Hi, I'd like you to design us a small two-seat petrol utility vehicle, roughly golf-car size. Golf clubs, campsites and estates keep asking for something that takes two people and a bit of load over wet grass, gravel and trails. It lives outdoors all year and gets pushed through brush. Seasonal staff drive it, so nobody should have to learn to change gear on the move. When it's left on a slope it has to stay there.

It must go through a 1.35 m gate, sit on a trailer bed 2.75 m long and turn round within 8 m. Keep it under 380 kg empty, because of the turf. Riders weigh up to 160 kg together. Behind them goes 120 kg of load, usually two standard 600 x 400 mm crates side by side. I want at least 130 mm under it when it stands empty, and a top speed somewhere between 25 and 40 km/h. Fuel, battery and engine must be reachable without tools. Dealers already stock the wheels, so use those: 22 x 10-10 tyres on 10 x 7 rims, 62 mm centre bore, four 1/2-20 studs on a 101.6 mm circle.

We'll build 2,000 a year, and works cost should land near €5,000 with everything bought in included. We're metal fabricators with a small crew. Tooling money covers one body-sized steel mould and no second one, and there's nothing for developing an engine or gearbox of our own.

**Design reasoning**

**What the vehicle has to carry**

The riders weigh 1,570 N and the load 1,180 N. I size for 1,800 N on the seat and 1,335 N in the box, about 14 % more, and allow 2.5 times the static load for a jolt. If the front axle carries 40 % of the empty weight, a front wheel sees about 960 N with two riders, and I take 2.5 kN in a jolt. For the brake I assume a 700 N stamp.

**Two people and two crates in 2.75 m**

Riders one behind the other would need a second seat and legroom, some 880 mm more, which breaks the length limit. They sit side by side on a bench 970 mm wide. The engine, with starter and muffler, is 518 mm long. Between backrest and box it would stretch the vehicle to about 2.9 m, so it goes under the seat. The box stands over the rear axle and is 884 mm wide inside, with about 620 mm of length for the 600 mm crates. Wheelbase is 1,665 mm and length 2,473 mm.

**A frame that lives in wet grass**

The frame is welded from 6061-T6 extrusions: two I-section rails, 50 x 90 x 4, splayed 6 degrees, with 40 x 40 x 3 cross members and posts, and 80 x 50 x 3 rear rails on top. These sections weigh about 26 kg (13.5 m at 1.2 kg/m, 5.1 m at 2.0 kg/m). Steel with thinner walls would weigh about 53 kg, use most of the mass margin, and need rust protection inside closed tubes. Sawing, drilling and jig welding suit our crew. Floor, trays and box are laser-cut and folded 5052 sheet.

**Front springs that are also links**

Two arms and a coil spring per side would work, but the cost aim rules them out: they need two more arms, their pivots and two springs. A transverse pack of three 50 x 6 leaves is both spring and lower link, and one steel upper arm per side holds the kingpin's top. At the clamp's edge the pack sees 960 N x 300 mm = 288 Nm over 900 mm³, or 320 MPa. A 2.5 kN jolt brings 833 MPa. Hardened 42CrMo4 usually yields at 900 MPa and would leave 8 %, too little for the only lower link, so the leaves are spring steel 51CrV4, which holds 1,200 MPa. Their fatigue life and their stress at the full 45 mm of bump must be worked out before release.

Each hub runs on two 6204 bearings. In a jolt the 20 mm stub sees 2.5 kN x 50 mm = 125 Nm, about 159 MPa before the notch effect of its shoulder. A hard bend is worse: 1 kN sideways at the tyre's 280 mm radius gives up to 280 Nm, or 357 MPa, so the stub is hardened 42CrMo4. Its notch, its fatigue and the weld of this steel to the knuckle aren't calculated yet. The kingpins lean 13 degrees and meet the ground at 397 mm from the middle, against 450 mm for the wheel. That leaves 53 mm of scrub, which the driver will feel on rough ground.

**A belt drive that must not change length**

A bought engine, belt variator and forward-reverse transaxle answer both the ban on gear changing and the missing development money. At 3,600 rpm with the variator at 1:1, 11.77:1 and a 559 mm tyre give 32 km/h.

With the engine on the frame and the transaxle on the rear springs, a 45 mm bump would change the belt's centre distance by about 8 mm. So both are bolted to one 8 mm steel pan, with its nose hung from the frame by a link. The price is that the 30 kg transaxle and part of the 42 kg engine move with the axle.

**Steering within 8 m**

A ten-tooth, module 1.5 pinion moves the rack 47 mm per turn; 56 mm each way takes 2.4 turns. On 100 mm arms that is about 34 degrees of mean lock. The guard's corner then sweeps a circle of about 7.2 m. The drag link lies level, so that bumps hardly steer.

**One pedal for stopping, one more for staying**

Cable drums sit on the rear wheels only. The pedal multiplies the foot's push by 208/39, so 700 N gives 3.7 kN, and a balance bar shares it between two cables. A separate parking lever would need its own cables and linkage. Instead, a small third pedal swings a pawl into one of six teeth on the brake pedal, and pressing the brake or the accelerator frees it.

**One steel mould to spend**

The cowl gets it. Moulded in 4 mm polypropylene, it arrives with its five grille openings and two lamp openings, which a formed sheet would need trimmed out on every vehicle. The rear body is formed from 3 mm ASA sheet over a cheaper tool and then milled. One small flare mould serves both sides. Apron, trim and grille panel are bent from sheet. The tank is rotation-moulded. Hubs, drums and bumper are sand-cast, so their walls need draft; hubs and drums are then turned where they fit, and the bumper is only drilled.

Against brush, a 38 x 2 mm steel tube with two hoops wraps the nose and carries the cast bumper on a plate. It is bolted on, so it can be replaced.

**Getting at the engine**

A seat on fixed hinges would stop against the steering wheel at 78 degrees and stay in the way. This one turns on open acetal hooks round the hip rail, so once raised it lifts off. Its weight keeps it shut.

**The box hangs out behind**

The box is folded from 3 mm sheet and stands on two steel runners, 40 x 25 x 2, bolted to bars at 1,580 and 1,750 mm behind the front axle. Its middle lies behind both bars. Each runner sees 90 Nm at its rear bolt hole, where about 1,260 mm³ remain: 71 MPa, or 178 MPa in a jolt. S355 takes that with a factor of two.

In 2 mm sheet the box floor would see an estimated 88 MPa. A jolt makes that 220 MPa, and 5052 yields at about 190. In 3 mm a jolt brings 88 x 2.5 x (2/3)² = 98 MPa, for some 3 kg more.

**Bought parts and order of assembly**

Engine, transaxle, clutches, belt, wheels, tyres, dampers, bearings, rod ends, lamps and electrics are bought.

The frame is welded first. Front spring, arms, hubs and steering gear follow, then column and pedals. The drive is built on its pan, joined to the rear springs and hung from below. Tank, battery and wiring come next, then dash, cowl, guard and rear body. Hip rail, seat, box, backrest and wheels finish it.

**Check against the brief**

- Gate: met, 1,221 mm wide with the wheels straight, against 1,350 mm.
- Trailer: met, 2,473 mm long.
- Empty mass: to be weighed with the front brakes on. The parts' sum is 346 kg, so the brakes must stay under 34 kg.
- Ground clearance: to be measured. Standing empty it is 150 mm under the pan's flanges on round tyres, which may flatten by 20 mm at most. With both axles at full bump the pan's nose comes down to about 100 mm.
- Speed: met by calculation, 32 km/h, within 25 to 40.
- Turning: 7.2 m by geometry, to be tested.
- Wheels: met. Hubs and rear axle have the 62 mm spigot and the four studs.
- Crates: met, with about 20 mm to spare lengthwise.
- Rider and box loads: to be tested. In a jolt the runners' 178 MPa is half of what S355 takes, and the box floor's 98 MPa is about half of what 5052 takes. Seat, backrest, rear springs and frame, whose 6061 loses about half its yield beside the welds, still need their sums.
- No gear changing on the move: met. The driver only selects forward, neutral or reverse.
- Access without tools: met for fuel, battery and engine, through a 976 x 338 mm opening under the seat.
- Staying on a slope: to be tested.
- Braking downhill on wet grass: missed until the front wheels have brakes, and then to be tested.
- Outdoor life and brush: to be tested.
- Tooling: the cowl is the one body-sized steel mould. The smaller moulds, forming tools and casting patterns have yet to be costed.
- Volume: 2,000 a year is about eight a working day. Whether the small crew can weld and assemble them needs a count of hours.
- Cost: not costed. The leaf pack used as a link, the parking pawl on the brake pedal and the bought drive serve it. Before release, parts and labour must be added up against the €5,000, front brakes included.

The weak spots I accept are the runners' overhang, the drive's weight on the rear axle and the scrub radius. The lack of front brakes can't stay: downhill on wet grass, locked rear wheels let the tail swing round. Before release the front wheels need brakes on the same pedal. Their room beside the knuckles, cables that follow the steering and their share of the pedal's pull have to be worked out, and they add cost. The model doesn't have them yet.

design.py (build123d, millimetres) builds the pieces and their assembly, and ends with product, the parts list, where each made piece names the folder of its shop programs. Its other words: bodies: what moves as one, the first standing still; joins: how the copies of a body hold; joints: a tree, each at 0 in the pose drawn; stops: copies that meet at the end of a range; loops: pins that close a linkage; couples: gears, screws, belts and cables; followers: pushed along until they touch; rolls: how it runs on the floor; springs: their two ends; cables: drawn only; order: each copy with the way it comes from, and how far; show: about six seconds of the product at work; along: threaded on before the wire is fixed; slings: cloth or cord fast to two bodies; carries: the load of its use; yearly: how many are made in a year; spec: the ratings, loads, sizes and flows of such a product. Part 1 of 5:

FILE: design.py
"""Two-seat petrol utility vehicle. The nose points to -y, the driver sits at +x, and the front axle lies at y = 0."""
from collections import namedtuple
from functools import cache
from itertools import chain, cycle
from math import acos, atan, copysign, cos, degrees, pi, radians, sin, tan

from build123d import *


# Wheels: 22 x 10-10 tyres on 10 x 7 rims, four 1/2-20 studs on a 4 inch circle
WHEELBASE, FRONT_WHEEL_X, REAR_WHEEL_X = 1665, 450, 485
TYRE_D, TREAD_DEPTH, TREAD_PITCHES, CROWN_R, SHOULDER_R, BEAD_GRIP = 559, 9, 22, 240, 66, 2
AXLE_Z = TYRE_D / 2
RIM_SEAT_R, RIM_HALF_W, RIM_FLANGE_R, RIM_T, RIM_BORE = 126.6, 88.9, 143, 2.5, 62.1
RIM_WELL = ((101, RIM_T / 2), (104, 24), (121, 50))  # radius and height of its corners
RIM_TAPER, RIM_SEAT_W, RIM_HUMP_W, RIM_LIP = 5, 19, 6, 10
LUG_CONE, LUG_SEAT, LUG_HOLE = (15, 19), (26, 3), 14.5  # the nut's 60 degree cone; the wheel's raised seat: diameter, height
STUD_D, STUD_CIRCLE, STUD_HOLE, STUD_L, VALVE_HOLE = 12.7, 101.6, 13.5, 38, 11.5
HUB_D, HUB_FLANGE_D, HUB_FLANGE_T, HUB_IN, HUB_OUT, HUB_BORE = 62, 132, 10, -50, 24, 41
BEARING_6204, BEARING_6003, BEARING_PRESS = (20, 47, 14), (17, 35, 10), 0.016
STUB_D, STUB_SHOULDER, STUB_FILLET, BUSH_PRESS, URETHANE_PRESS = 32, 28, 0.8, 0.06, 0.6
HUB_BEARINGS = (HUB_IN, 1)  # where each starts, from the wheel's middle plane
HUB_FLOAT = 0.1  # the outer seat is so much deeper, and the nut clamps the inner rings only
BEARING_SPACER, HUB_WASHER = (27, 3), (15, 28, 4)  # tube: diameter, wall
DRUM_D, DRUM_BORE, DRUM_W, DRUM_T, DRUM_BAND = 176, 160, 50, 6, 14

TUBE, BEAM, RAIL, ROCKER = (40, 40, 3), (50, 80, 3), (50, 90, 4), (25, 86, 3)  # width, height, wall
SHEET_T, PLATE_T = 3, 6
RAIL_X, RAIL_Y, RAIL_TOP, RAIL_SPLAY = 120, (-184, 1300), 375, 6
FRAME_TOP = RAIL_TOP + TUBE[1]
FLOOR_TOP, DECK_TOP, BEAM_TOP = FRAME_TOP + SHEET_T, RAIL_TOP + PLATE_T, FRAME_TOP + BEAM[1]
HALF_WIDTH, ROCKER_Y = 547, (372, 1130)
CROSS_Y, CABLE_BAR_Y, OUTRIGGER_Y, OUTRIGGER_X, TAIL_BAR_Y = (400, 905), 660, 1280, 250, 1850
BEAM_X, BEAM_Y = 280, (CROSS_Y[1], 1970)
PACKER_X, PACKER_L = 275, 100  # lengthwise before each outrigger
SEAT_BAR_Y, SEAT_BAR_L, BOX_BAR_Y, BOX_BAR_L = (935, 1345), 1000, (1580, 1750), 880
NOSE_W, NOSE_Z, FRONT_DECK = 290, (285, 470), (130, 185)  # the front deck's rear edge and half width there
TOWER_TOP, TOWER_BAR_L = 720, 450
SPLASH_X, SPLASH_Y, SPLASH_TOP, SPLASH_T = 528, 1800, 645, 2  # the inner fenders behind the tank and the battery
RIVET_NUTS, RIVET_HEAD = {6: (9, 13, 16.5, 6.5), 8: (11, 16, 19, 8)}, 1.5  # by thread: hole, head, depth, threaded length
LOOM_X, LOOM_DROP, CLIP_SCREW = -60, 8.3, 13.5  # the wires run in 12 mm P-clips under the cross members
TOE_Y, TOE_W, TOE_ANGLE, TOE_LAP, FLOOR_Y = 395, 840, 55, 25, 424  # the toe board's top laps under the lower dash bar

# Suspension
BUMP = 45  # how far a wheel rises from its height at kerb weight until the damper's buffer meets
EYE_D, EYE_BORE, EYE_L, BUSH_L, PIVOT_HOLE, CLEVIS_HOLE = 32, 24, 50, 51.6, 10.2, 10.5
CLEVIS_GAP, CLEVIS_T, CLEVIS_W, CLEVIS_H, CLEVIS_END = 52, 5, 40, 38, 18
CLEVIS_SPAN = CLEVIS_GAP + 2 * CLEVIS_T
LEAF_W, LEAF_FLAT, LEAF_ARCH_R, LEAF_WRAP, CENTRE_HOLES = 50, 120, 400, 300, (8.2, 13.5, 17)  # holes for the centre bolt, its head, its nut
Leaf = namedtuple("Leaf", "half_span slope t runs free")  # runs: the straight ends of the second and third leaf; free: how much more it arches unloaded
FRONT_LEAF, REAR_LEAF = Leaf(350, -7, 6, (145, 50), 2.5), Leaf(320, 7, 5, (120, 30), 2.5)
FRONT_PACK, REAR_PACK = 3 * FRONT_LEAF.t, 3 * REAR_LEAF.t
KINGPIN_D, KINGPIN_LEAN, CASTER = 19.95, 13, 5
ARM_X, ARM_Y, ARM_T, ARM_NOTCH, ARM_WAIST = 70, 52, 10, (96, 24), (80, 50)  # the notch clears the tower's post
SLEEVE = (16, 2.5)  # tube that a pivot bolt clamps: diameter, wall
SPRING_SEAT, CLAMP, CLAMP_HOLES = (330, 100, 50, 6), (100, 92, 10), (70, 60.6)  # the seat is a channel: length, width, height, wall
SPRING_WEB = 12  # the seat's web carries the clamp's nuts and the spring's moment
FRONT_DAMPER_X, REAR_DAMPER_X = (240, 200), 170
SHACKLE_TOP = (1940, 462)
KNUCKLE, KNUCKLE_BUSH, NIPPLE_THREAD = 45, (20.06, 24, 25, 30, 2), (6, 1)  # bush: bore, seat, length, flange, its thickness
STEER_ARM, STEER_ARM_T, STEER_ARM_Z, STEER_HOLE = (14, 100), 12, 52, 12.1  # heights run up the kingpin from the lower pivot
DRAG_ARM_W, DRAG_ARM_R, DRAG_ARM_Z, DRAG_LEAN = 40, 18, 74, 6
DRAG_ARM = ((KNUCKLE + STEER_ARM_T) / 2, 45), (72, 181), (118, 181)  # its two bends and its tip
AXLE_TUBE_D, KINGPIN_THREAD = 60, (12, 1.75, 28)  # threads: diameter, pitch, depth

# Steering
COLUMN_FOOT, COLUMN_SLOPE, JOINT_ANGLE = (190, 200, 736), 36.5, 30
COLUMN_D, COLUMN_WALL, COLUMN_RUN, COLLAR = 44, 2, (50, 620), (50, 10, 30)  # collar: diameter, height, with its spigot
SHAFT_RUN, SHAFT_PINS = (24, 675), (37, 632)
COLUMN_SPRING = (18, 23, 2)  # a wave spring under the wheel's hub takes up the end play: bore, outside, fitted height
WHEEL_AT, WHEEL_R, WHEEL_GRIP, WHEEL_CLOCK, WHEEL_NECK, ARMATURE_T = 730, 148, 28, 49, 88, 8
COLUMN_PLATE, COLUMN_BOLT_X = (120, 6), 40
PINION_AT, MODULE, TEETH, SHIFT, BACKLASH, PINION_W, PINION_D, PINION_ENDS = 290, 1.5, 10, 0.4, 0.12, 22, 12, (-28, 62)
RACK_D, RACK_BUSH, RACK_TRAVEL, RACK_GAPS, RACK_TAILS = 20, (20.06, 23, 15), 56, 28, (39, 29)  # tails: beyond its stops
TOPPING = 0.15  # off the pinion's tips, so that they keep a land under their case
RACK_OFFSET = MODULE * (TEETH / 2 + SHIFT - 1) + RACK_D / 2
GEAR_X, GEAR_W, GEAR_H, GEAR_BORE, SPIGOT = (-90, 27), 75, 55, 20, (36, 10)  # the housing, from the pinion's axis; a spigot for a bellows at each end
GEAR_Y = (RACK_OFFSET - GEAR_W / 2, RACK_OFFSET + GEAR_W / 2)
YOKE_D, YOKE_Z, YOKE_SPRING, YOKE_THREAD = 20.3, (4, 24), (10.2, 20, 0.5, 0.15), (22, 1.5, 16)  # disc spring: bore, outside, thickness, travel left
BELLOWS_D, BELLOWS_L, BELLOWS_FOLDS, BELLOWS_T = (39, 60), 95, 6, 1.5
GEAR_SCREWS = [(x, z) for x in (-66, -30) for z in (-17, 17)]
BRACKET_X, BRACKET_T, PINION_PIN = (-145, 175), 12, 5  # the gear's bracket reaches from rail to rail
GEAR_THREAD, RACK_THREAD = (8, 1.25, 20), (12, 1.75, 22)
ROD_END_H, ROD_END_L, BALL_D, BALL_STUD_L, LINK_D, TIE_HEX, TIE_THREAD = 24, 60, 22, 30, 12, 14, 40

# Pedals; their outlines run rearward and up from the pivot
PEDAL_X, PEDAL_PIVOT, PEDAL_T, PEDAL_W, PEDAL_SWING = (260, 100), (455, 337), 10, 26, 24  # brake, accelerator
PEDAL_KNEE, PEDAL_SHIN, PEDAL_NECK, PEDAL_TIP, PEDAL_PLATE = (36, 45), (55, 118), (-8, 213), (30, 223), (90, 80, 5)
PEDAL_HUB, PEDAL_BUSH, PEDAL_PLAY = (25, 4), (16.1, 18, 6, 24, 1), 0.3  # hub: diameter, wall of the tube
PEDAL_SLEEVE_D = 15.9  # runs in the bushes once they are pressed in
CABLE_EYE, ADJUSTER_L, ADJUSTER_OUT = (10, 39), 60, 12
BALANCE_L, BALANCE_HOLE, BALANCE_X, BEARING_GE12 = 50, 4.5, 19, (12, 22, 10)
ADJUSTER_X = (PEDAL_X[0] + BALANCE_X, PEDAL_X[0] - BALANCE_X, PEDAL_X[1] + 14)  # left brake, right brake, throttle
PEDAL_SCREWS, PEDAL_THREAD = ((0, 6.5), (0, -6.5)), (5, 0.8, 13)
SPRING_D, SPRING_WIRE, SPRING_L, SPRING_HOOK, HOOK_W, HOOK_HOLE = 22, 2.5, 120, (51, 32), 12, 6  # the front hook, from the pedal's pivot
RATCHET_R, RATCHET_AT, RATCHET_PITCH, RATCHET_TEETH, RATCHET_HOOK = (77, 80), 192, 3, 6, 8  # root and tip; the pawl meets it at that angle
PARKED = [7.5 + RATCHET_PITCH * k for k in range(RATCHET_TEETH)]  # the brake pedal's angle at each tooth
KICK_OFF = ((RATCHET_R[0], 188), (82.5, 180), (82.5, 166))  # the accelerator's cam: radius, angle
PAWL_L, PAWL_W, PAWL_T, PAWL_SWING = 104, 32, 12, 6
PAWL_SPRING_D, PAWL_SPRING_WIRE, PAWL_SPRING_L, PAWL_SPRING_HOLE = 15, 1.6, 50, 15.5
PARK_X, PARK_SHAFT_D, PARK_SHAFT_X, PARK_KNEE, PARK_NECK, PARK_TIP = 365, 16, (55, 400), 60, (5, 140), (43, 150)
PARK_LUG_X = 385  # a lug beside the parking pedal takes the thrust of its stop, and leaves a way for the brake's pivot bolt
SWITCH_HOLES, PLUNGER, PLUNGER_TRAVEL, SWITCH_SLOT = ((-11.1, -5.15), (11.1, 5.15)), (6.3, -8.85, -5.15), 1.9, (6.5, 3.3)  # V3 microswitch, pressed in

# Drive
PAN_TOP, PAN_T, PAN_W, PAN_H, PAN_Y, PAN_LINK_T = 205, 8, 250, 55, (845, 1565), 6
CRANK, INPUT, BELT_X, SHAFT_D = (1180, 330), (1525, 370), 150, 19.05
BELT_R, BELT_W, BELT_T, BELT_SLOPE = (35, 100), 30, 12, 13  # pitch radii in low ratio
AXLE_MODULE, AXLE_TEETH, AXLE_GEARS_X = 2, ((19, 61), (21, 77)), ((15, 40), (-40, -8))  # two stages, 11.77:1
ENGINE_BOLTS = [(x, CRANK[0] + y) for x in (-90, 60) for y in (-90, 90)]
AXLE_FOOT, AXLE_BOLTS = (200, 30), [(x, y) for x in (-85, 85) for y in (1435, 1550)]  # the foot reaches to the pan's flanges: width, height
TANK_AT, TANK, TANK_T, BATTERY_AT, BATTERY = (-416, 1106), (210, 240, 220), 4, (398, 1101), (173, 208, 179)
FILLER, FILLER_HOLE, NECK, TANK_PORTS, PORT_HOLE = (48, -60), 45, (52, 4, 24), ((48, 14), (48, 60)), 14  # neck: thread, pitch, height; ports: outlet, vent
STARTER, BRAKE_ARM, LEVER_ARM, SOLENOID, FUSES = (CRANK[0] - 125, CRANK[1] + 125), 55, 40, (40, 44, 55), (40, 44, 30)
BATTERY_POSTS, STARTER_POSTS, SWITCH_POSTS = ((-55, -75), (-55, 75)), ((-90, STARTER[0]), (-50, STARTER[0])), ((5, 0), (-5, 0))
IGNITION_POSTS = ((10, STARTER[0]), (40, STARTER[0]))
SOLENOID_POSTS, FUSE_POSTS = ((-12, -12), (12, -12), (12, 12), (-12, 12)), ((0, -12), (-12, 12), (12, 12))
TRAY_H, TRAY_PLAY, TRAY_PAD, PAD_T, PAD_SQUEEZE, SIDE_PAD = 60, 2, (160, 190), 10, 3, (100, 20, 3)
STRAP_W, STRAP_T, STRAP_R, STRAP_FOOT, SOLENOID_AT, FUSES_AT, UNIT_SCREWS = 30, 3, 4, 30, (352, 1248), (442, 1248), 56

# Cowl and dash; v runs up the sloping dash plane, w forward from it
DASH_Y, DASH_LEAN, COWL_T = 420, 18.5, 4
COWL_SIDE = ((545, -55), (520, 285), (481, 480))  # half width, v
COWL_CORNER_R, COWL_KNEE_R, COWL_EDGE_R = 50, 300, 40
NOSE_AT, NOSE_LEAN, NOSE_R, COWL_HEM = (-128, 635), 10, 1350, 592
COWL_ARCH = ((-120, COWL_HEM), (20, 620), (240, 560), (325, 504), (395, 421))  # two arcs
HOOD_BASE, HOOD_PLAN, HOOD_TAPER, HOOD_TOP, HOOD_SLOPE = 720, ((0, -98), (335, -62), (470, 330)), 30, (-44, 811), 9.5
GRILLE_PITCH, GRILLE_W, GRILLE_TOP, GRILLE_LOW, GRILLE_STEP = 95, 66, 720, (606, 638), (4, 1.5)  # a step round each opening: width, depth
GRILLE_ARC, GRILLE_BACK = (-10, 10), (-35, 87)  # the panel behind the five openings, along the nose's axis
LAMP_X, LAMP_Z, LAMP_R, BEZEL, BEZEL_CHEEK, LENS_X, SIGNAL_X = (264, 458), (636, 727), 14, 7, 15, (292, 414), (420, 451)
TRIM_W, TRIM_T, TRIM_FOOT, TRIM_NOTCH, TRIM_SCREWS = (-8, 34), 3, 20, (345, 404, 12), (-280, 0, 280)
POST_X, POST_TOP, DASH_BARS_V, DASH_FOOT = 445, 460, (320, COWL_SIDE[2][1] - COWL_T - TUBE[1] / 2), 280
DASH_SCREWS = [(x, v) for x in (-380, -100, 380) for v in DASH_BARS_V]
SWITCH_X, SWITCH_V, SWITCH_D = (40, -40), 385, 20
FENDER_AT, FENDER_R, FENDER_ARC, FENDER_W = (89, 236), 355, (31, 70), 55
APRON_W, APRON_Y, APRON_R, APRON_LOW, APRON_TAB = 320, -135, 45, 390, (120, 45)

# Brush guard and bumper
GUARD_Y, GUARD_Z, GUARD_X, GUARD_R, GUARD_END, GUARD_FLAT = -207.5, 620, 545, 240, 262, 45
GUARD_D, HOOP_D, GUARD_WALL, GUARD_BOLT_Y, SPACER_D = 38, 25, 2, 240, 16
HOOP_FOOT_X, HOOP_TURN, HOOP_KNEE, HOOP_H, HOOP_R = 100, 55, 165, (192, 180), 60  # the outer foot stands HOOP_TURN round the guard's bend
LEG_X, LEG_FOOT, GUARD_PLATE = 140, 340, (290, 307, 470, 5)  # plate: width, foot, top, thickness
BUMPER_Z, BUMPER_W, BUMPER_DEPTH, BUMPER_WALL = (338, 476), (212, 262), 88, 7
BUMPER_BOLTS, BUMPER_POCKET, BUMPER_SEAT = [(-96, 440), (96, 440), (-75, 366), (75, 366)], 38, 15
BUMPER_SLOTS = ((440, 146), (414, 160), (389, 124), (364, 100))  # height, length

# Rear body
BODY_Y, BODY_X, BODY_TOP, BODY_T, BODY_DRAFT, BODY_R = 886, 546, 692, 3, 3, 15
ARCH_AT, ARCH_R, FLARE_R, FLARE_W, FLARE_ARC, FLARE_HOLES = (1655, 320), 305, (326, 306), 60, (33, 160), (-54, -18, 18, 54)
FLARE_FLANGE, BODY_HOLE = 16, 5.5  # screwed on from outside through a flange
HUMP_Y, HUMP_X, HUMP_BASE, HUMP_TOP, HUMP_DRAFT = (1352, 1845), 522, 600, 730, 13
HATCH_W, HATCH_Y, HATCH_R, KICK_STRIP = 976, (960, 1298), 30, (1056, 25)
SHIFTER_AT, SHIFTER_D, SHIFTER_SCREWS, SHIFTER_CRANK = (-40, 600), 40, 64, 15

# Seat
GRAB_D, GRAB_X, GRAB_Y, GRAB_LIFT, GRAB_R, GRAB_END = 22, 505, (925, SEAT_BAR_Y[1]), 8, 45, 305
GRAB_Z = BODY_TOP + GRAB_LIFT + GRAB_D / 2
GRAB_TOP = ((1175, 927), (1375, 925))
GRAB_SCREWS, GRAB_BUSH = [(side * x, y) for x in (430, 330) for y in GRAB_Y for side in (1, -1)], (7, 12)  # bush: bore, outside
SEAT_W, SEAT_Y, SEAT_Z, SEAT_TOP, SEAT_SKIRT, SEAT_R, SEAT_CROWN = 970, (905, 1368), 728, 812, 702, 50, 1800
BOARD_W, BOARD_Y, BOARD_T, COVER_T = 900, (920, 1345), 18, 1
HINGE_X, HINGE_T, HINGE_L, HINGE_H, HINGE_JAW, HINGE_SCREWS = 316.3, 15, 78, SEAT_Z - GRAB_Z, 8, (44, 68)
BUFFERS = ((250, 1322), (380, 1314))  # the outer pair stands before the hip rail and keeps the shut seat on its hooks
BACK_AT, BACK_LEAN, BACK_T, BACK_EDGE_R, BACK_BOARD, BACK_SCREWS = (1425, 902), 7, 80, 10, (700, 190, 145), (85, 205)
BACK_OUTLINE = ((0, 22), (75, 0), (415, 0), (458, 105), (365, 352), (115, 352), (0, 258))  # one half, with the radii below
BACK_RADII = (60, 120, 70, 150, 115, 130, 42)
BACK_SEAMS = (((100, -10), (112, 150), (150, 365)), ((342, -10), (318, 170), (268, 365)))

# Cargo box
SUPPORT_X, SUPPORT, RUNNER_Y, UPRIGHT_TOP = 240, (40, 25, 2), (1395, 2120), 240
BOX_X, BOX_Y, BOX_TOP, BOX_T, BOX_LIP = 445, (1535, 2160), 980, 3, (26, 20, 45)  # lip: width, depth, start
BOX_Z = HUMP_TOP + SUPPORT[1]
GATE_POST, GATE_POST_Y, GATE_POST_Z = (10, 60), 2160, (715, 973)
SILL, CORNER_ANGLE, CORNER_Z = (10, BOX_Z - GATE_POST_Z[0]), (30, 3), (BOX_Z + 7, BOX_TOP - 8)
GATE_X, GATE_DEPTH, GATE_FOOT, GATE_PIN_Z = 440, 28, 712, 940
GATE_T, GATE_HOLES = 3, (8.3, 6.3)  # the tailgate is a tray, flanged all round; holes for its pivots and pins
STAY_POST, STAY_GATE_Z, STAY_D, STAY_EYE, STAY_HOLE = (2145, 945), 915, 3, (14, 4), 6.5

X, Y, Z = Vector(1, 0, 0), Vector(0, 1, 0), Vector(0, 0, 1)
SIDES = (1, -1)  # driver's side, passenger's side
CUT = Mode.SUBTRACT


# ---- Shared features

def pose(at, z=Z, x=None):
    """A place at a point, with its z axis, and its x axis if that matters."""
    return Plane(at, x_dir=x, z_dir=z).location


def mid(pair):
    return (pair[0] + pair[1]) / 2


def span(pair):
    return pair[1] - pair[0]


def spot(r, angle):
    return r * cos(radians(angle)), r * sin(radians(angle))


def rod(d, z0, z1, *places, mode=Mode.ADD):
    with Locations(*places or [Pos()]), Locations((0, 0, (z0 + z1) / 2)):
        Cylinder(d / 2, abs(z1 - z0), mode=mode)


def block(xs, ys, zs, mode=Mode.ADD):
    with Locations((mid(xs), mid(ys), mid(zs))):
        Box(abs(span(xs)), abs(span(ys)), abs(span(zs)), mode=mode)


def hexagon(across, z0, z1, mode=Mode.ADD):
    with BuildSketch(Plane.XY.offset(z0)) as sketch:
        RegularPolygon(across / 2, 6, major_radius=False)
    extrude(sketch.sketch, z1 - z0, dir=Z, mode=mode)


def tapped(d, pitch, depth, *places):
    """A blind thread into -z of each place, with the deeper tap drill."""
    core, deep = round(d - pitch, 1), depth + 3 * pitch
    point = core / 2 / tan(radians(59))
    rod(d, -depth, 0, *places, mode=CUT)
    rod(core, -deep, 0, *places, mode=CUT)
    with Locations(*places), Locations((0, 0, -deep - point / 2)):
        Cone(0, core / 2, point, mode=CUT)


def rounded(points, radii, plane=Plane.XY):
    """A polygon with a radius at each corner."""
    with BuildSketch(plane) as sketch:
        with BuildLine():
            Polyline(*points, close=True)
        make_face()
        for point, radius in zip(points, radii if isinstance(radii, tuple) else [radii] * len(points)):
            if radius:
                fillet(sketch.vertices().sort_by_distance((*point, 0))[0], radius)
    return sketch.sketch


def strip(points, t, r, plane=Plane.XZ):
    """The section of bent sheet: its middle line through the points, with inner radius r."""
    with BuildSketch(plane) as sketch:
        with BuildLine():
            FilletPolyline(*points, radius=r + t / 2)
        trace(line_width=t)
    return sketch.sketch


def turned(points, radii=0):
    """A round piece about z, from its (radius, z) corners."""
    with BuildPart() as part:
        revolve(rounded(points, radii, Plane.XZ), Axis.Z)
    return part.part


def sleeve(bore, d, length):
    return turned([(bore / 2, 0), (d / 2, 0), (d / 2, length), (bore / 2, length)])


def pipe(section, length):
    return sleeve(section[0] - 2 * section[1], section[0], length)


def member(section, length, holes=(), near=(), bevel=0):
    """Box section along z. holes: (diameter, x, z), through along y; near: through the wall at +y only; bevel: slope of the cut at z = 0."""
    w, h, wall = section
    with BuildPart() as part:
        extrude(oblong((-w / 2, w / 2), (-h / 2, h / 2), wall, Plane.XY.offset(-h)), h + length, dir=Z)
        block((wall - w / 2, w / 2 - wall), (wall - h / 2, h / 2 - wall), (-h, length), CUT)
        split(bisect_by=Plane.XY.rotated((bevel, 0, 0)))
        for drilled, start in ((holes, -h), (near, 0)):
            for d, x, z in drilled:
                rod(d, start, h, pose((x, 0, z), Y), mode=CUT)
    return part.part


def plate(outline, t, holes=()):
    """Flat sheet from z = 0 up. holes: (diameter, x, y)."""
    with BuildPart() as part:
        extrude(outline, t, dir=Z)
        for d, x, y in holes:
            rod(d, 0, t, (x, y), mode=CUT)
    return part.part


def oblong(xs, ys, r, plane=Plane.XY):
    return rounded([(xs[0], ys[0]), (xs[1], ys[0]), (xs[1], ys[1]), (xs[0], ys[1])], r, plane)


def mirrored(half):
    """A whole outline from its half at +x."""
    return [*half, *((-x, y) for x, y in reversed(half) if x)]

def bent_tube(points, d, wall, r):
    with BuildPart() as tube:
        with BuildLine() as path:
            FilletPolyline(*points, radius=r)
        with BuildSketch(Plane(points[0], z_dir=Vector(points[1]) - Vector(points[0]))):
            Circle(d / 2)
            Circle(d / 2 - wall, mode=CUT)
        sweep(path=path.line)
    return tube.part


def leaf_shape(leaf):
    """The straight length between a leaf's arch and its eye, the eye's height over the leaf's middle, and the eye's radius."""
    a, eye = radians(leaf.slope), (EYE_BORE + leaf.t) / 2
    run = (leaf.half_span - LEAF_FLAT / 2 - LEAF_ARCH_R * abs(sin(a)) + eye * sin(a)) / cos(a)
    return run, copysign(LEAF_ARCH_R, a) * (1 - cos(a)) + run * sin(a) + eye * cos(a), eye


# ---- Places that follow from the sizes

DASH = Pos(0, DASH_Y, FRAME_TOP) * Rot(90 + DASH_LEAN, 0, 0)

NOSE = Pos(0, *NOSE_AT) * Rot(-NOSE_LEAN, 0, 0) * Pos(0, NOSE_R, 0)  # the axis of the cowl's curved front
GRILLE_R = NOSE_R - COWL_T - SHEET_T / 2
COLUMN = Pos(COLUMN_FOOT) * Rot(COLUMN_SLOPE - 90, 0, 0)  # z runs up the column from the universal joint
LOWER_SHAFT = Pos(COLUMN_FOOT) * Rot(COLUMN_SLOPE + JOINT_ANGLE - 90, 0, 0)
GEAR = LOWER_SHAFT * Pos(0, 0, -PINION_AT)
STEERING_WHEEL = COLUMN * Pos(0, 0, WHEEL_AT) * Rot(0, 0, 180 + WHEEL_CLOCK)
BACK = Pos(0, *BACK_AT) * Rot(90 - BACK_LEAN, 0, 0)  # y runs up the backrest, z forward
WHEELS = [pose((side * x, y, AXLE_Z), side * X, -Y) for x, y in ((FRONT_WHEEL_X, 0), (REAR_WHEEL_X, WHEELBASE)) for side in SIDES]
STUDS = [Rot(0, 0, 45 + 90 * k) * Pos(STUD_CIRCLE / 2, 0, 0) for k in range(4)]
LEAF_SEAT_Z = RAIL_TOP - RAIL[1] - SPRING_SEAT[2]
LOWER_PIVOT_Z, UPPER_PIVOT_Z = LEAF_SEAT_Z - FRONT_PACK + FRONT_LEAF.t / 2 + leaf_shape(FRONT_LEAF)[1], DECK_TOP + CLEVIS_H
KINGPIN_WAY = Z.rotate(Axis.X, -CASTER).rotate(Axis.Y, -KINGPIN_LEAN)
LEAF_Y, PIVOT_SPAN = (LOWER_PIVOT_Z - AXLE_Z) * KINGPIN_WAY.Y / KINGPIN_WAY.Z, (UPPER_PIVOT_Z - LOWER_PIVOT_Z) / KINGPIN_WAY.Z
KINGPINS = [Pos(side * FRONT_LEAF.half_span, LEAF_Y, LOWER_PIVOT_Z) * Rot(0, -side * KINGPIN_LEAN, 0) * Rot(-CASTER, 0, 0) for side in SIDES]  # z runs up from the lower pivot
UPPER_EYES = [pin * Pos(0, 0, PIVOT_SPAN) for pin in KINGPINS]
TOWER_X = RAIL_X - RAIL_Y[0] * tan(radians(RAIL_SPLAY))  # over the rails
KINGPIN_Z = (CLEVIS_H, PIVOT_SPAN - CLEVIS_H)
KNUCKLE_Z = (KINGPIN_Z[0] + KNUCKLE_BUSH[4] + 0.5, KINGPIN_Z[1] - KNUCKLE_BUSH[4] - 0.1)
STEER_ARMS = [pin * Pos(0, 0, STEER_ARM_Z) * Rot(0, side * KINGPIN_LEAN, 0) for pin, side in zip(KINGPINS, SIDES)]  # level across the vehicle
DRAG_ARM_FOOT = KINGPINS[1] * Pos(0, 0, DRAG_ARM_Z) * Rot(0, DRAG_LEAN, 0)
HANGER_Z, UNDER_PIVOT_Z = FRAME_TOP - CLEVIS_H, RAIL_TOP - CLEVIS_H
SPRING_PAD_Z = HANGER_Z - leaf_shape(REAR_LEAF)[1] + REAR_LEAF.t / 2 - REAR_PACK
U_BOLT_TOP = SPRING_PAD_Z + REAR_PACK + CLAMP[2] + 16 - AXLE_Z
SHACKLE = Vector(0, WHEELBASE + REAR_LEAF.half_span - SHACKLE_TOP[0], HANGER_Z - SHACKLE_TOP[1])
BOX_BAR_Z, SEAT_BAR_Z = HUMP_TOP - BODY_T - TUBE[1], BODY_TOP - BODY_T - TUBE[1]  # undersides
DAMPER_ENDS = [(Vector(side * FRONT_DAMPER_X[0], 0, UPPER_PIVOT_Z + ARM_T / 2 + CLEVIS_H), Vector(side * FRONT_DAMPER_X[1], 0, TOWER_TOP - CLEVIS_H)) for side in SIDES]
DAMPER_ENDS += [(Vector(side * REAR_DAMPER_X, BOX_BAR_Y[1], AXLE_Z), Vector(side * REAR_DAMPER_X, BOX_BAR_Y[1], BOX_BAR_Z - CLEVIS_H)) for side in SIDES]
BALL_STUDS = [arm * Pos(-side * STEER_ARM[0], STEER_ARM[1], -STEER_ARM_T / 2 - ROD_END_H) * Rot(180, 0, 0) for arm, side in zip(STEER_ARMS, SIDES)]
BALL_STUDS += [DRAG_ARM_FOOT * Pos(0, STEER_ARM[1], DRAG_ARM[2][1] + STEER_ARM_T / 2 + ROD_END_H)]
*TIE_BALLS, DRAG_BALL = (stud.position for stud in BALL_STUDS)
RACK_STOPS = (GEAR_X[0] - RACK_TRAVEL, GEAR_X[1] + RACK_TRAVEL)
RACK_X, RACK_PINS = (RACK_STOPS[0] - RACK_TAILS[0], RACK_STOPS[1] + RACK_TAILS[1]), (RACK_STOPS[0] - 3, RACK_STOPS[1] + 3)
RACK_BALL = (GEAR * Pos(RACK_X[0] - 18, RACK_OFFSET, 0)).position
DRAG_LINK = DRAG_BALL - RACK_BALL
GUARD_BOLT = (DASH.inverse() * Pos(0, GUARD_BOLT_Y, GUARD_Z)).position  # in the dash's x, v, w
POST_FOOT = TUBE[1] / 2 * tan(radians(DASH_LEAN))  # v at which a dash post's middle meets the frame
LUG_X = POST_X + TUBE[0] / 2
GUARD_PLATE_Y = GUARD_Y + HOOP_D / 2
GATE_PIVOT = (BOX_Y[1] + 2 + GATE_DEPTH / 2, BOX_Z - GATE_DEPTH / 2 - 2)
PEDAL_WAY = (Vector(PEDAL_SHIN) - Vector(PEDAL_KNEE)).normalized()
PEDAL_END, PARK_END = (pose((*tip, 0), Vector(tip) - Vector(neck), Z) for neck, tip in ((PEDAL_NECK, PEDAL_TIP), (PARK_NECK, PARK_TIP)))
PARK_AT = Vector(mid(RATCHET_R), -PAWL_L).rotate(Axis.Z, RATCHET_AT)  # the pawl stands tangent to the ratchet
PARK_PIVOT = (PEDAL_PIVOT[0] + PARK_AT.X, PEDAL_PIVOT[1] + PARK_AT.Y)
PARK_PINS = [x + side * (CLEVIS_SPAN / 2 + PEDAL_BUSH[4] + PEDAL_PLAY + 3) for x, side in zip(PEDAL_X, SIDES)]  # they keep its shaft between the lugs
PAWL_SEAT = (CROSS_Y[0] + TUBE[0] / 2 - TUBE[2] - PAWL_SPRING_L, FRAME_TOP - TUBE[1] / 2)  # the spring stands in the cross member
KICK_PANEL = Pos(0, BODY_Y, FLOOR_TOP) * Rot(90 - BODY_DRAFT, 0, 0)
SHIFTER = KICK_PANEL * Pos(SHIFTER_AT[0], SHIFTER_AT[1] - FLOOR_TOP, 0)
SIDE_WALLS = [Pos(side * BODY_X, ARCH_AT[0], FLOOR_TOP) * Rot(0, -side * BODY_DRAFT, 0) * pose((0, 0, ARCH_AT[1] - FLOOR_TOP), side * X, Z) for side in SIDES]
FLARES = [wall * Rot(0, 0, side * (mid(FLARE_ARC) - 90)) for wall, side in zip(SIDE_WALLS, SIDES)]
FLARE_SCREWS = [Rot(0, 0, angle) * Pos(FLARE_R[0] + FLARE_FLANGE / 2, 0, 0) for angle in FLARE_HOLES]
VALVE_WAY = Vector(RIM_WELL[1][1] - RIM_WELL[2][1], 0, RIM_WELL[2][0] - RIM_WELL[1][0])
VALVE = pose(((RIM_WELL[1][0] + RIM_WELL[2][0]) / 2, 0, (RIM_WELL[1][1] + RIM_WELL[2][1]) / 2), VALVE_WAY)


# ---- Frame

def rail_outline():
    w, h, t = RAIL
    return mirrored([(w / 2, -h / 2), (w / 2, t - h / 2), (t / 2, t - h / 2), (t / 2, h / 2 - t), (w / 2, h / 2 - t), (w / 2, h / 2)])


def make_rail():
    length = span(RAIL_Y) / cos(radians(RAIL_SPLAY))
    with BuildPart() as rail:
        extrude(rounded(rail_outline(), 0), 2 * length, both=True)
        split(bisect_by=Plane.XY.rotated((0, RAIL_SPLAY, 0)))
        split(bisect_by=Plane(Pos(0, 0, length) * Rot(0, RAIL_SPLAY, 0)), keep=Keep.BOTTOM)
    return rail.part


def rocker_outline():
    w, h, t = ROCKER
    return [(0, 0), (w, 0), (w, t), (t, t), (t, h), (0, h)]


def make_rocker():
    return plate(rounded(rocker_outline(), 0), span(ROCKER_Y))


def make_cross_member():
    with BuildPart() as bar:
        add(member(TUBE, 2 * HALF_WIDTH, near=[(3.8, 0, HALF_WIDTH - LOOM_X + CLIP_SCREW)]))
        rod(PAWL_SPRING_HOLE, -TUBE[0], 0, pose((0, 0, HALF_WIDTH - PEDAL_X[1]), X), mode=CUT)
    return bar.part


def make_cable_bar():
    """The middle cross member, which holds the adjusters of the pedals' cables."""
    return member(TUBE, 2 * HALF_WIDTH, [(RIVET_NUTS[8][0], 0, HALF_WIDTH - x) for x in ADJUSTER_X])


def make_spring_lug():
    """From its hole rearward, under the cable bar."""
    length = CABLE_BAR_Y + TUBE[0] / 2 - PEDAL_PIVOT[0] - SPRING_HOOK[0] - SPRING_L
    return plate(oblong((-HOOK_W / 2 - 1, length), (-HOOK_W / 2, HOOK_W / 2), 4), PLATE_T, [(HOOK_HOLE, 0, 0)])


def make_pedal_lug():
    """Hooks round the front cross member; it carries a pedal's pivot, at the origin, and the parking shaft."""
    front, rear = (CROSS_Y[0] + side * TUBE[0] / 2 - PEDAL_PIVOT[0] for side in (-1, 1))
    low, top, (x, y, _) = RAIL_TOP - PEDAL_PIVOT[1], FRAME_TOP - PEDAL_PIVOT[1], PARK_AT
    corners = [(front, top), (front, low), (rear, low), (rear, top), (20, top), (20, -20), (-20, -20), (x - 20, 25), (x - 20, y + 19), (x + 12, y + 19)]
    return plate(rounded(corners[::-1], (8, 15, 30, 20, 15, 0, 0, 0, 0, 0)), CLEVIS_T, [(CLEVIS_HOLE, 0, 0), (PEDAL_BUSH[1], x, y)])


def make_outrigger():
    return member(TUBE, HALF_WIDTH - OUTRIGGER_X)


def make_rail_packer():
    """Between a rail and the rear rail over it; its upright walls carry the load from one to the other."""
    return member(TUBE, PACKER_L)


def make_rear_rail():
    return member((BEAM[1], BEAM[0], BEAM[2]), span(BEAM_Y), [(EYE_D, SHACKLE_TOP[1] - FRAME_TOP - BEAM[1] / 2, SHACKLE_TOP[0] - BEAM_Y[0])])


def make_tail_bar():
    return member(TUBE, 2 * BEAM_X - BEAM[0])


def make_seat_post():
    return member(TUBE, SEAT_BAR_Z - BEAM_TOP)


def make_seat_bar(row):
    return member(TUBE, SEAT_BAR_L, near=[(RIVET_NUTS[6][0], y - SEAT_BAR_Y[row], SEAT_BAR_L / 2 + x) for x, y in GRAB_SCREWS if y == GRAB_Y[row]])


def make_box_post():
    return member(TUBE, BOX_BAR_Z - BEAM_TOP)


def make_box_bar():
    return member(TUBE, BOX_BAR_L, near=[(RIVET_NUTS[8][0], 0, BOX_BAR_L / 2 + side * SUPPORT_X) for side in SIDES])


def clamp_holes():
    return [(a * CLAMP_HOLES[0] / 2, b * CLAMP_HOLES[1] / 2) for a in SIDES for b in SIDES]


def spring_seat_outline():
    _, w, h, wall = SPRING_SEAT
    return mirrored([(w / 2, 0), (w / 2, h), (w / 2 - wall, h), (w / 2 - wall, SPRING_WEB)])


def make_spring_seat():
    with BuildPart() as seat:
        extrude(rounded(spring_seat_outline(), 0, Plane.YZ), SPRING_SEAT[0] / 2, both=True)
        rod(11, 0, SPRING_WEB, *clamp_holes(), mode=CUT)
        rod(CENTRE_HOLES[1], 0, SPRING_WEB, mode=CUT)
    return seat.part


def make_tower_post():
    return member(TUBE, TOWER_TOP - DECK_TOP)


def make_tower_bar():
    return member(TUBE, TOWER_BAR_L)


def make_dash_post():
    return member(TUBE, POST_TOP - POST_FOOT, bevel=-DASH_LEAN)


def make_dash_bar(top):
    half = POST_X - TUBE[0] / 2
    holes = [(RIVET_NUTS[8][0], 0, half - COLUMN_FOOT[0] + side * COLUMN_BOLT_X) for side in SIDES]
    with BuildPart() as bar:
        add(member(TUBE, 2 * half, near=holes + [(3.8, 0, half - x) for x, v in DASH_SCREWS if v == DASH_BARS_V[0]]))
        if top:
            rod(3.8, 0, TUBE[0], *[pose((0, 0, half - x), X) for x in TRIM_SCREWS], mode=CUT)
    return bar.part


def make_guard_lug():
    return plate(oblong((6, GUARD_BOLT.Z + 20), (-25, 25), 8), PLATE_T, [(9, GUARD_BOLT.Z, 0)])


def make_nose_plate():
    return plate(oblong((-NOSE_W / 2, NOSE_W / 2), NOSE_Z, 4), PLATE_T, [(9, x, z) for x, z in BUMPER_BOLTS])


def apron_screws():
    return [(side * (APRON_TAB[0] / 2 - 20), APRON_Y - APRON_TAB[1] + 15) for side in SIDES]


def make_front_deck():
    outline = rounded(mirrored([(NOSE_W / 2 - 8, RAIL_Y[0]), FRONT_DECK[::-1]]), 4)
    return plate(outline, PLATE_T, [(4, x, y) for x, y in apron_screws()])


def make_frame_clevis():
    """A length of channel: its pivot lies along y through the origin, its base below."""
    with BuildPart() as clevis:
        block((-CLEVIS_W / 2, CLEVIS_W / 2), (-CLEVIS_SPAN / 2, CLEVIS_SPAN / 2), (-CLEVIS_H, CLEVIS_END))
        block((-CLEVIS_W, CLEVIS_W), (-CLEVIS_GAP / 2, CLEVIS_GAP / 2), (CLEVIS_T - CLEVIS_H, CLEVIS_END), CUT)
        rod(CLEVIS_HOLE, -CLEVIS_SPAN, CLEVIS_SPAN, pose((0, 0, 0), Y), mode=CUT)
    return clevis.part


def make_steel_clevis(tilt=0):
    """tilt: its base stands square to a kingpin with that caster."""
    y, a = (CLEVIS_GAP + CLEVIS_T) / 2, radians(tilt)
    base = [(side * y, (CLEVIS_T / 2 - CLEVIS_H - side * y * sin(a)) / cos(a)) for side in (-1, 1)]
    with BuildPart() as clevis:
        extrude(strip([(-y, CLEVIS_W), *base, (y, CLEVIS_W)], CLEVIS_T, 6.5, Plane.YZ), CLEVIS_W / 2, both=True)
        extrude(oblong((-CLEVIS_W / 2, CLEVIS_W / 2), (-2 * CLEVIS_H, CLEVIS_END), 16, Plane.XZ), CLEVIS_SPAN, both=True, mode=Mode.INTERSECT)
        rod(CLEVIS_HOLE, -CLEVIS_SPAN, CLEVIS_SPAN, pose((0, 0, 0), Y), mode=CUT)
        rod(13, -2 * CLEVIS_H, 0, Rot(-tilt, 0, 0), mode=CUT)
    return clevis.part


def bracket_outline():
    """The section of the steering gear's bracket, from the pinion's middle; its bevelled edge stands on the front deck."""
    slope = radians(COLUMN_SLOPE + JOINT_ANGLE)
    faces = (GEAR_Y[1], GEAR_Y[1] + BRACKET_T)
    return [(y, (DECK_TOP - GEAR.position.Z + y * cos(slope)) / sin(slope)) for y in faces] + [(y, GEAR_H / 2 + 3) for y in faces[::-1]]


def make_gear_bracket():
    with BuildPart() as bracket:
        extrude(rounded(bracket_outline(), 0, Plane.YZ.offset(BRACKET_X[0] - COLUMN_FOOT[0])), span(BRACKET_X), dir=X)
        rod(9, 0, BRACKET_T, *gear_screws(), mode=CUT)
        rod(32, 0, BRACKET_T, *[pose((side * ARM_X - COLUMN_FOOT[0], GEAR_Y[1], -29), Y) for side in SIDES], mode=CUT)  # for the arms' bolts and their spanner
    return bracket.part


def pedal_edge(z, side, swing=0):
    """How far behind its pivot the rear (1) or front (-1) edge of a pedal lever crosses the height z."""
    point = (Vector(PEDAL_KNEE) + PEDAL_WAY.rotate(Axis.Z, -90 * side) * (PEDAL_W / 2)).rotate(Axis.Z, swing)
    way = PEDAL_WAY.rotate(Axis.Z, swing)
    return point.X + (z - point.Y) * way.X / way.Y


def pedal_slots(play):
    """The slots' ends stop the pedals both ways."""
    top = FLOOR_TOP - PEDAL_PIVOT[1]
    ends = (PEDAL_PIVOT[0] + pedal_edge(top, -1, PEDAL_SWING) - play, PEDAL_PIVOT[0] + pedal_edge(top, 1) + play)
    return [oblong((x - PEDAL_T / 2 - 4, x + PEDAL_T / 2 + 4), ends, 2).face() for x in PEDAL_X]


def pedal_switch_at():
    """Under the floor, where the accelerator at rest holds its plunger in."""
    return Pos(PEDAL_X[1] - PLUNGER[0], PEDAL_PIVOT[0] + pedal_edge(FRAME_TOP + PLUNGER[2] + 1.6 - PEDAL_PIVOT[1], 1) - PLUNGER[1], FRAME_TOP)


def switch_screws():
    return [(pedal_switch_at().position.X + x, pedal_switch_at().position.Y + y) for x, y in SWITCH_HOLES]

def park_slot():
    """In the toe board; its ends stop the parking pedal both ways."""
    out, a = Vector(0, *spot(1, 90 - TOE_ANGLE)), radians(PAWL_SWING / 2)
    rise = out.dot(Vector(0, TOE_Y, FRAME_TOP + SHEET_T / 2) - Vector(0, *PARK_PIVOT)) + SHEET_T / 2
    half = PAWL_W / 2 / cos(a) + rise * tan(a)
    return oblong((-PAWL_T / 2 - 4, PAWL_T / 2 + 4), (-half, half), 2, Plane((PARK_X, *PARK_PIVOT), x_dir=X, z_dir=out).offset(rise)).face()

def switch_slots():
    """The pedal switch is set in them."""
    with BuildSketch() as slots, Locations(*switch_screws()):
        SlotOverall(*SWITCH_SLOT, rotation=90)
    return slots.faces()


def floor_line():
    """The middle of the sheet: level, up the toe board, and back under the lower dash bar, which holds the board against the riders' feet."""
    foot, way = Vector(0, TOE_Y, SHEET_T / 2), Vector(0, *spot(1, 180 - TOE_ANGLE))
    end = (DASH * Pos(0, DASH_BARS_V[0] - (TUBE[0] + SHEET_T) / 2, TUBE[1] - TOE_LAP)).position - Z * FRAME_TOP
    top = foot + way * ((end - foot).dot(Plane(DASH).y_dir) / way.dot(Plane(DASH).y_dir))
    return [(CROSS_Y[1], foot.Z), *((point.Y, point.Z) for point in (foot, top, end))]


def make_floor():
    with BuildPart() as floor:
        extrude(strip(floor_line(), SHEET_T, 4, Plane.YZ), TOE_W / 2, both=True)
        block((-HALF_WIDTH, HALF_WIDTH), (FLOOR_Y, CROSS_Y[1]), (0, SHEET_T))
        extrude([*pedal_slots(0), *switch_slots()], 10, both=True, mode=CUT)
        extrude(Pos(0, 0, -FRAME_TOP) * park_slot(), 10, both=True, mode=CUT)
    return floor.part


def make_floor_mat():
    with BuildPart() as mat:
        add(plate(oblong((1 - HALF_WIDTH, HALF_WIDTH - 1), (FLOOR_Y + 12, BODY_Y - 2), 5), SHEET_T))
        extrude(pedal_slots(3), 10, both=True, mode=CUT)
        rod(10, 0, SHEET_T, *switch_screws(), mode=CUT)
    return mat.part


def strap_screws(at, size):
    return [(at[0], at[1] + side * (size[1] / 2 + STRAP_FOOT - 9)) for side in SIDES]


def unit_screws():
    return [(x + side * UNIT_SCREWS / 2, y) for x, y in (SOLENOID_AT, FUSES_AT) for side in SIDES]


def make_tray(at, size, screws=()):
    """A channel that takes the battery or the tank between its sides."""
    x, z = (size[0] + SHEET_T) / 2 + TRAY_PLAY, SHEET_T / 2
    with BuildPart() as tray:
        section = strip(mirrored([(x, TRAY_H), (x, z)]), SHEET_T, 4, Plane.XZ.offset(-CROSS_Y[1]))
        extrude(Pos(at[0], 0, 0) * section, OUTRIGGER_Y + TUBE[0] / 2 - CROSS_Y[1], dir=Y)
        rod(4, 0, SHEET_T, *strap_screws(at, size), *screws, mode=CUT)
    return tray.part


def make_inner_fender():
    """Keeps a rear tyre's spray off the trays and the drive; z = 0 is half its height."""
    x, y = BEAM_X + (BEAM[0] + SPLASH_T) / 2, OUTRIGGER_Y + (TUBE[0] + SPLASH_T) / 2
    with BuildPart() as fender:
        extrude(strip([(SPLASH_X, y), (x, y), (x, SPLASH_Y)], SPLASH_T, 3, Plane.XY), (SPLASH_TOP - FRAME_TOP) / 2, both=True)
    return fender.part


def make_tray_pad():
    return plate(oblong(*[(-size / 2, size / 2) for size in TRAY_PAD], 10), PAD_T)


def make_side_pad():
    """Squeezed by a third between the tank or the battery and its tray or strap."""
    return plate(oblong(*[(-size / 2, size / 2) for size in SIDE_PAD[:2]], 3), SIDE_PAD[2])


# ---- Suspension and wheels

def leaf_line(leaf, k=0):
    """The middle of the main leaf (0) or of a shorter one, from the clamp to one end. The short leaves back the main one against its load: they lie on its convex side."""
    run, _, eye = leaf_shape(leaf)
    z = -copysign(k * leaf.t, leaf.slope)
    with BuildLine():
        flat = Line((0, z), (LEAF_FLAT / 2, z))
        arch = JernArc(flat @ 1, flat % 1, LEAF_ARCH_R + k * leaf.t, leaf.slope)
        straight = Line(arch @ 1, arch @ 1 + arch % 1 * (run, *leaf.runs)[k])
        curl = [] if k else [JernArc(straight @ 1, straight % 1, eye, LEAF_WRAP)]
    return flat, arch, straight, *curl


def make_leaf(leaf, k=0):
    with BuildPart() as part:
        with BuildSketch(Plane.XZ):
            trace(leaf_line(leaf, k), leaf.t)
        extrude(amount=LEAF_W / 2, both=True)
        mirror(about=Plane.YZ)
        rod(CENTRE_HOLES[0], -LEAF_W, LEAF_W, mode=CUT)
    return part.part


def make_clamp_plate():
    return plate(oblong((-CLAMP[0] / 2, CLAMP[0] / 2), (-CLAMP[1] / 2, CLAMP[1] / 2), 10), CLAMP[2], [(CENTRE_HOLES[2], 0, 0), *((11, x, y) for x, y in clamp_holes())])


def make_shackle():
    return plate(oblong((-17, SHACKLE.length + 17), (-17, 17), 15), CLEVIS_T, [(PIVOT_HOLE, x, 0) for x in (0, SHACKLE.length)])


def make_eye():
    return sleeve(EYE_BORE, EYE_D, EYE_L)


def make_arm_plate():
    """The upper arm between its three eyes; the origin lies on the inner pivot. The outer eye is set back for the caster."""
    r, half, (reach, back, _) = EYE_D / 2, EYE_L / 2 - 2, UPPER_EYES[0].position - X * ARM_X
    leg = [ARM_NOTCH, (34, ARM_NOTCH[1]), (24, ARM_Y - half), (r, ARM_Y - half), (r, ARM_Y + half), (30, ARM_Y + half), ARM_WAIST]
    nose = [(reach - 40, -half), (reach - 28, back - half), (reach - r, back - half), (reach - r, back + half), (reach - 30, back + half), (reach - 65, 29)]
    return plate(rounded([(x, -y) for x, y in leg] + nose + leg[::-1], 3), ARM_T)


def make_arm_spacer():
    """Between an arm's two clevises, so that its bolt clamps a solid stack."""
    return pipe(SLEEVE, 2 * ARM_Y - CLEVIS_SPAN)


def kingpin_ends():
    return Pos(0, 0, span(KINGPIN_Z)), Rot(180, 0, 0)


def make_kingpin():
    with BuildPart() as pin:
        rod(KINGPIN_D, 0, span(KINGPIN_Z))
        tapped(*KINGPIN_THREAD, *kingpin_ends())
    return pin.part


def nipple_seat():
    return pose((0, -KNUCKLE / 2, span(KNUCKLE_Z) / 2), -Y)


def make_knuckle():
    """The room between its two bushes holds the grease."""
    with BuildPart() as knuckle:
        block((-KNUCKLE / 2, KNUCKLE / 2), (-KNUCKLE / 2, KNUCKLE / 2), (0, span(KNUCKLE_Z)))
        rod(KNUCKLE_BUSH[1], 0, span(KNUCKLE_Z), mode=CUT)
        rod(NIPPLE_THREAD[0], -KNUCKLE / 2, 0, nipple_seat(), mode=CUT)
    return knuckle.part


def stub_root():
    """Where the axle meets the knuckle's leaning face, from the wheel's middle plane."""
    a = radians(KINGPIN_LEAN)
    return FRONT_LEAF.half_span - (AXLE_Z - LOWER_PIVOT_Z) * tan(a) + KNUCKLE / 2 / cos(a) - FRONT_WHEEL_X


def stub_outline():
    """From the knuckle to the tip of the M14 thread."""
    root, seat_end, r = stub_root() - STUB_D / 2, HUB_BEARINGS[1] + BEARING_6204[2] - 1, BEARING_6204[0] / 2
    return [(0, root), (STUB_D / 2, root), (STUB_D / 2, HUB_IN - 8), (STUB_SHOULDER / 2, HUB_IN), (r, HUB_IN),
            (r, seat_end - 0.5), (r - 0.5, seat_end), (7, seat_end), (7, seat_end + 24), (5.5, seat_end + 25.5), (0, seat_end + 25.5)]


def make_stub_axle():
    with BuildPart() as stub:
        add(turned(stub_outline(), (0, 0, 0, 0, STUB_FILLET)))
        split(bisect_by=Plane(Pos(0, 0, stub_root()) * Rot(-KINGPIN_LEAN, 0, 0)))
    return stub.part


def make_steering_arm():
    root, tip, (x, y) = KNUCKLE / 2 - 2, 18, STEER_ARM
    outline = rounded([(-root, KNUCKLE / 2), (root, KNUCKLE / 2), (x + tip, y + tip), (x - tip, y + tip)], (0, 0, 12, 12))
    return plate(outline, STEER_ARM_T, [(STEER_HOLE, x, y)])


def drag_arm_line():
    return [(DRAG_ARM[0][0], 0), *DRAG_ARM]


def make_drag_arm():
    """Its foot lies on the back of the right knuckle. It lifts the drag link's end level with the rack, so that a bump does not steer."""
    with BuildPart() as arm:
        extrude(strip(drag_arm_line(), STEER_ARM_T, DRAG_ARM_R, Plane.YZ), DRAG_ARM_W / 2, both=True)
        rod(STEER_HOLE, -STEER_ARM_T / 2, STEER_ARM_T / 2, (0, STEER_ARM[1], DRAG_ARM[2][1]), mode=CUT)
    return arm.part


def hub_outline():
    seat, face, (inner, outer), w = (BEARING_6204[1] - BEARING_PRESS) / 2, -RIM_T, HUB_BEARINGS, BEARING_6204[2]
    outside = [(HUB_D / 2 - 1, HUB_IN), (HUB_D / 2 + 2, face - HUB_FLANGE_T), (HUB_FLANGE_D / 2, face - HUB_FLANGE_T), (HUB_FLANGE_D / 2, face), (HUB_D / 2, face), (HUB_D / 2, HUB_OUT - 1), (HUB_D / 2 - 1, HUB_OUT)]
    return outside + [(seat, HUB_OUT), (seat, outer - HUB_FLOAT), (HUB_BORE / 2, outer - HUB_FLOAT), (HUB_BORE / 2, inner + w), (seat, inner + w), (seat, HUB_IN)]


def make_hub():
    with BuildPart() as hub:
        add(turned(hub_outline()))  # seats for two 6204 bearings
        rod(STUD_D, HUB_IN, 0, *STUDS, mode=CUT)
    return hub.part


def make_bearing_spacer():
    return pipe(BEARING_SPACER, span(HUB_BEARINGS) - BEARING_6204[2])


def make_brake_drum():
    r, bore = DRUM_D / 2, DRUM_BORE / 2
    with BuildPart() as drum:
        add(turned([(RIM_BORE / 2, 0), (r - 1, 0), (r, -1), (r, -DRUM_BAND), (r - 1, -DRUM_W), (bore, -DRUM_W), (bore, -DRUM_T), (RIM_BORE / 2, -DRUM_T)]))
        rod(STUD_HOLE, -DRUM_T, 0, *STUDS, mode=CUT)
    return drum.part


def lug_height(d):
    """The height over the wheel's middle plane at which a lug nut's seat has that diameter."""
    return RIM_T + LUG_SEAT[1] - (LUG_CONE[1] - 0.5 - d) / 2 / tan(radians(30))


def make_rim():
    """A 10 x 7 drop-centre wheel for a tubeless tyre: 5 degree bead seats, safety humps, rolled flanges, raised 60 degree seats for the nuts."""
    r, top, lip, crest = RIM_SEAT_R - RIM_T / 2, RIM_HALF_W + RIM_T / 2, RIM_FLANGE_R - RIM_T / 2, RIM_T + LUG_SEAT[1]
    seat = [(r + 0.6, top - RIM_SEAT_W - RIM_HUMP_W), (r - RIM_SEAT_W * tan(radians(RIM_TAPER)), top - RIM_SEAT_W), (r, top)]
    boss = turned([(0, RIM_T), (LUG_SEAT[0] / 2 + LUG_SEAT[1], RIM_T), (LUG_SEAT[0] / 2, crest), (0, crest)])
    hole = turned([(0, -RIM_T), (LUG_HOLE / 2, -RIM_T), *((d / 2, lug_height(d)) for d in (LUG_HOLE, LUG_CONE[1])), (0, lug_height(LUG_CONE[1]))])
    with BuildPart() as rim:
        revolve(strip([(RIM_BORE / 2, RIM_T / 2), *RIM_WELL, *seat, (lip, top), (lip, top + RIM_LIP)], RIM_T, 7), Axis.Z)
        mirror(about=Plane.XY)
        add([stud * boss for stud in STUDS])
        add([stud * hole for stud in STUDS], mode=CUT)
        rod(VALVE_HOLE, -4, 4, VALVE, mode=CUT)  # for a TR412 valve
    return rim.part


def tread_row(middle, blocks, sipes=()):
    """Knobs that stand side by side on +x, from their outlines across and along the tread."""
    with BuildPart() as row:
        with BuildSketch(Plane((200, 0, 0), x_dir=Z, z_dir=X)):
            add(rounded(middle, 0))
            for outlines, mode in ((blocks, Mode.ADD), (sipes, CUT)):
                for points in outlines:
                    for side in SIDES:
                        add(rounded([(side * x, y) for x, y in points][::side], 0), mode=mode)
        extrude(amount=90, dir=X)
        crown = [(r, z) for z, r in mirrored([(125, 200), (125, 224), (100, 256), (75, 268), (45, AXLE_Z - 4), (15, AXLE_Z)])]
        extrude(rounded(crown, 0, Plane.XZ), 50, both=True, mode=Mode.INTERSECT)
    return row.part
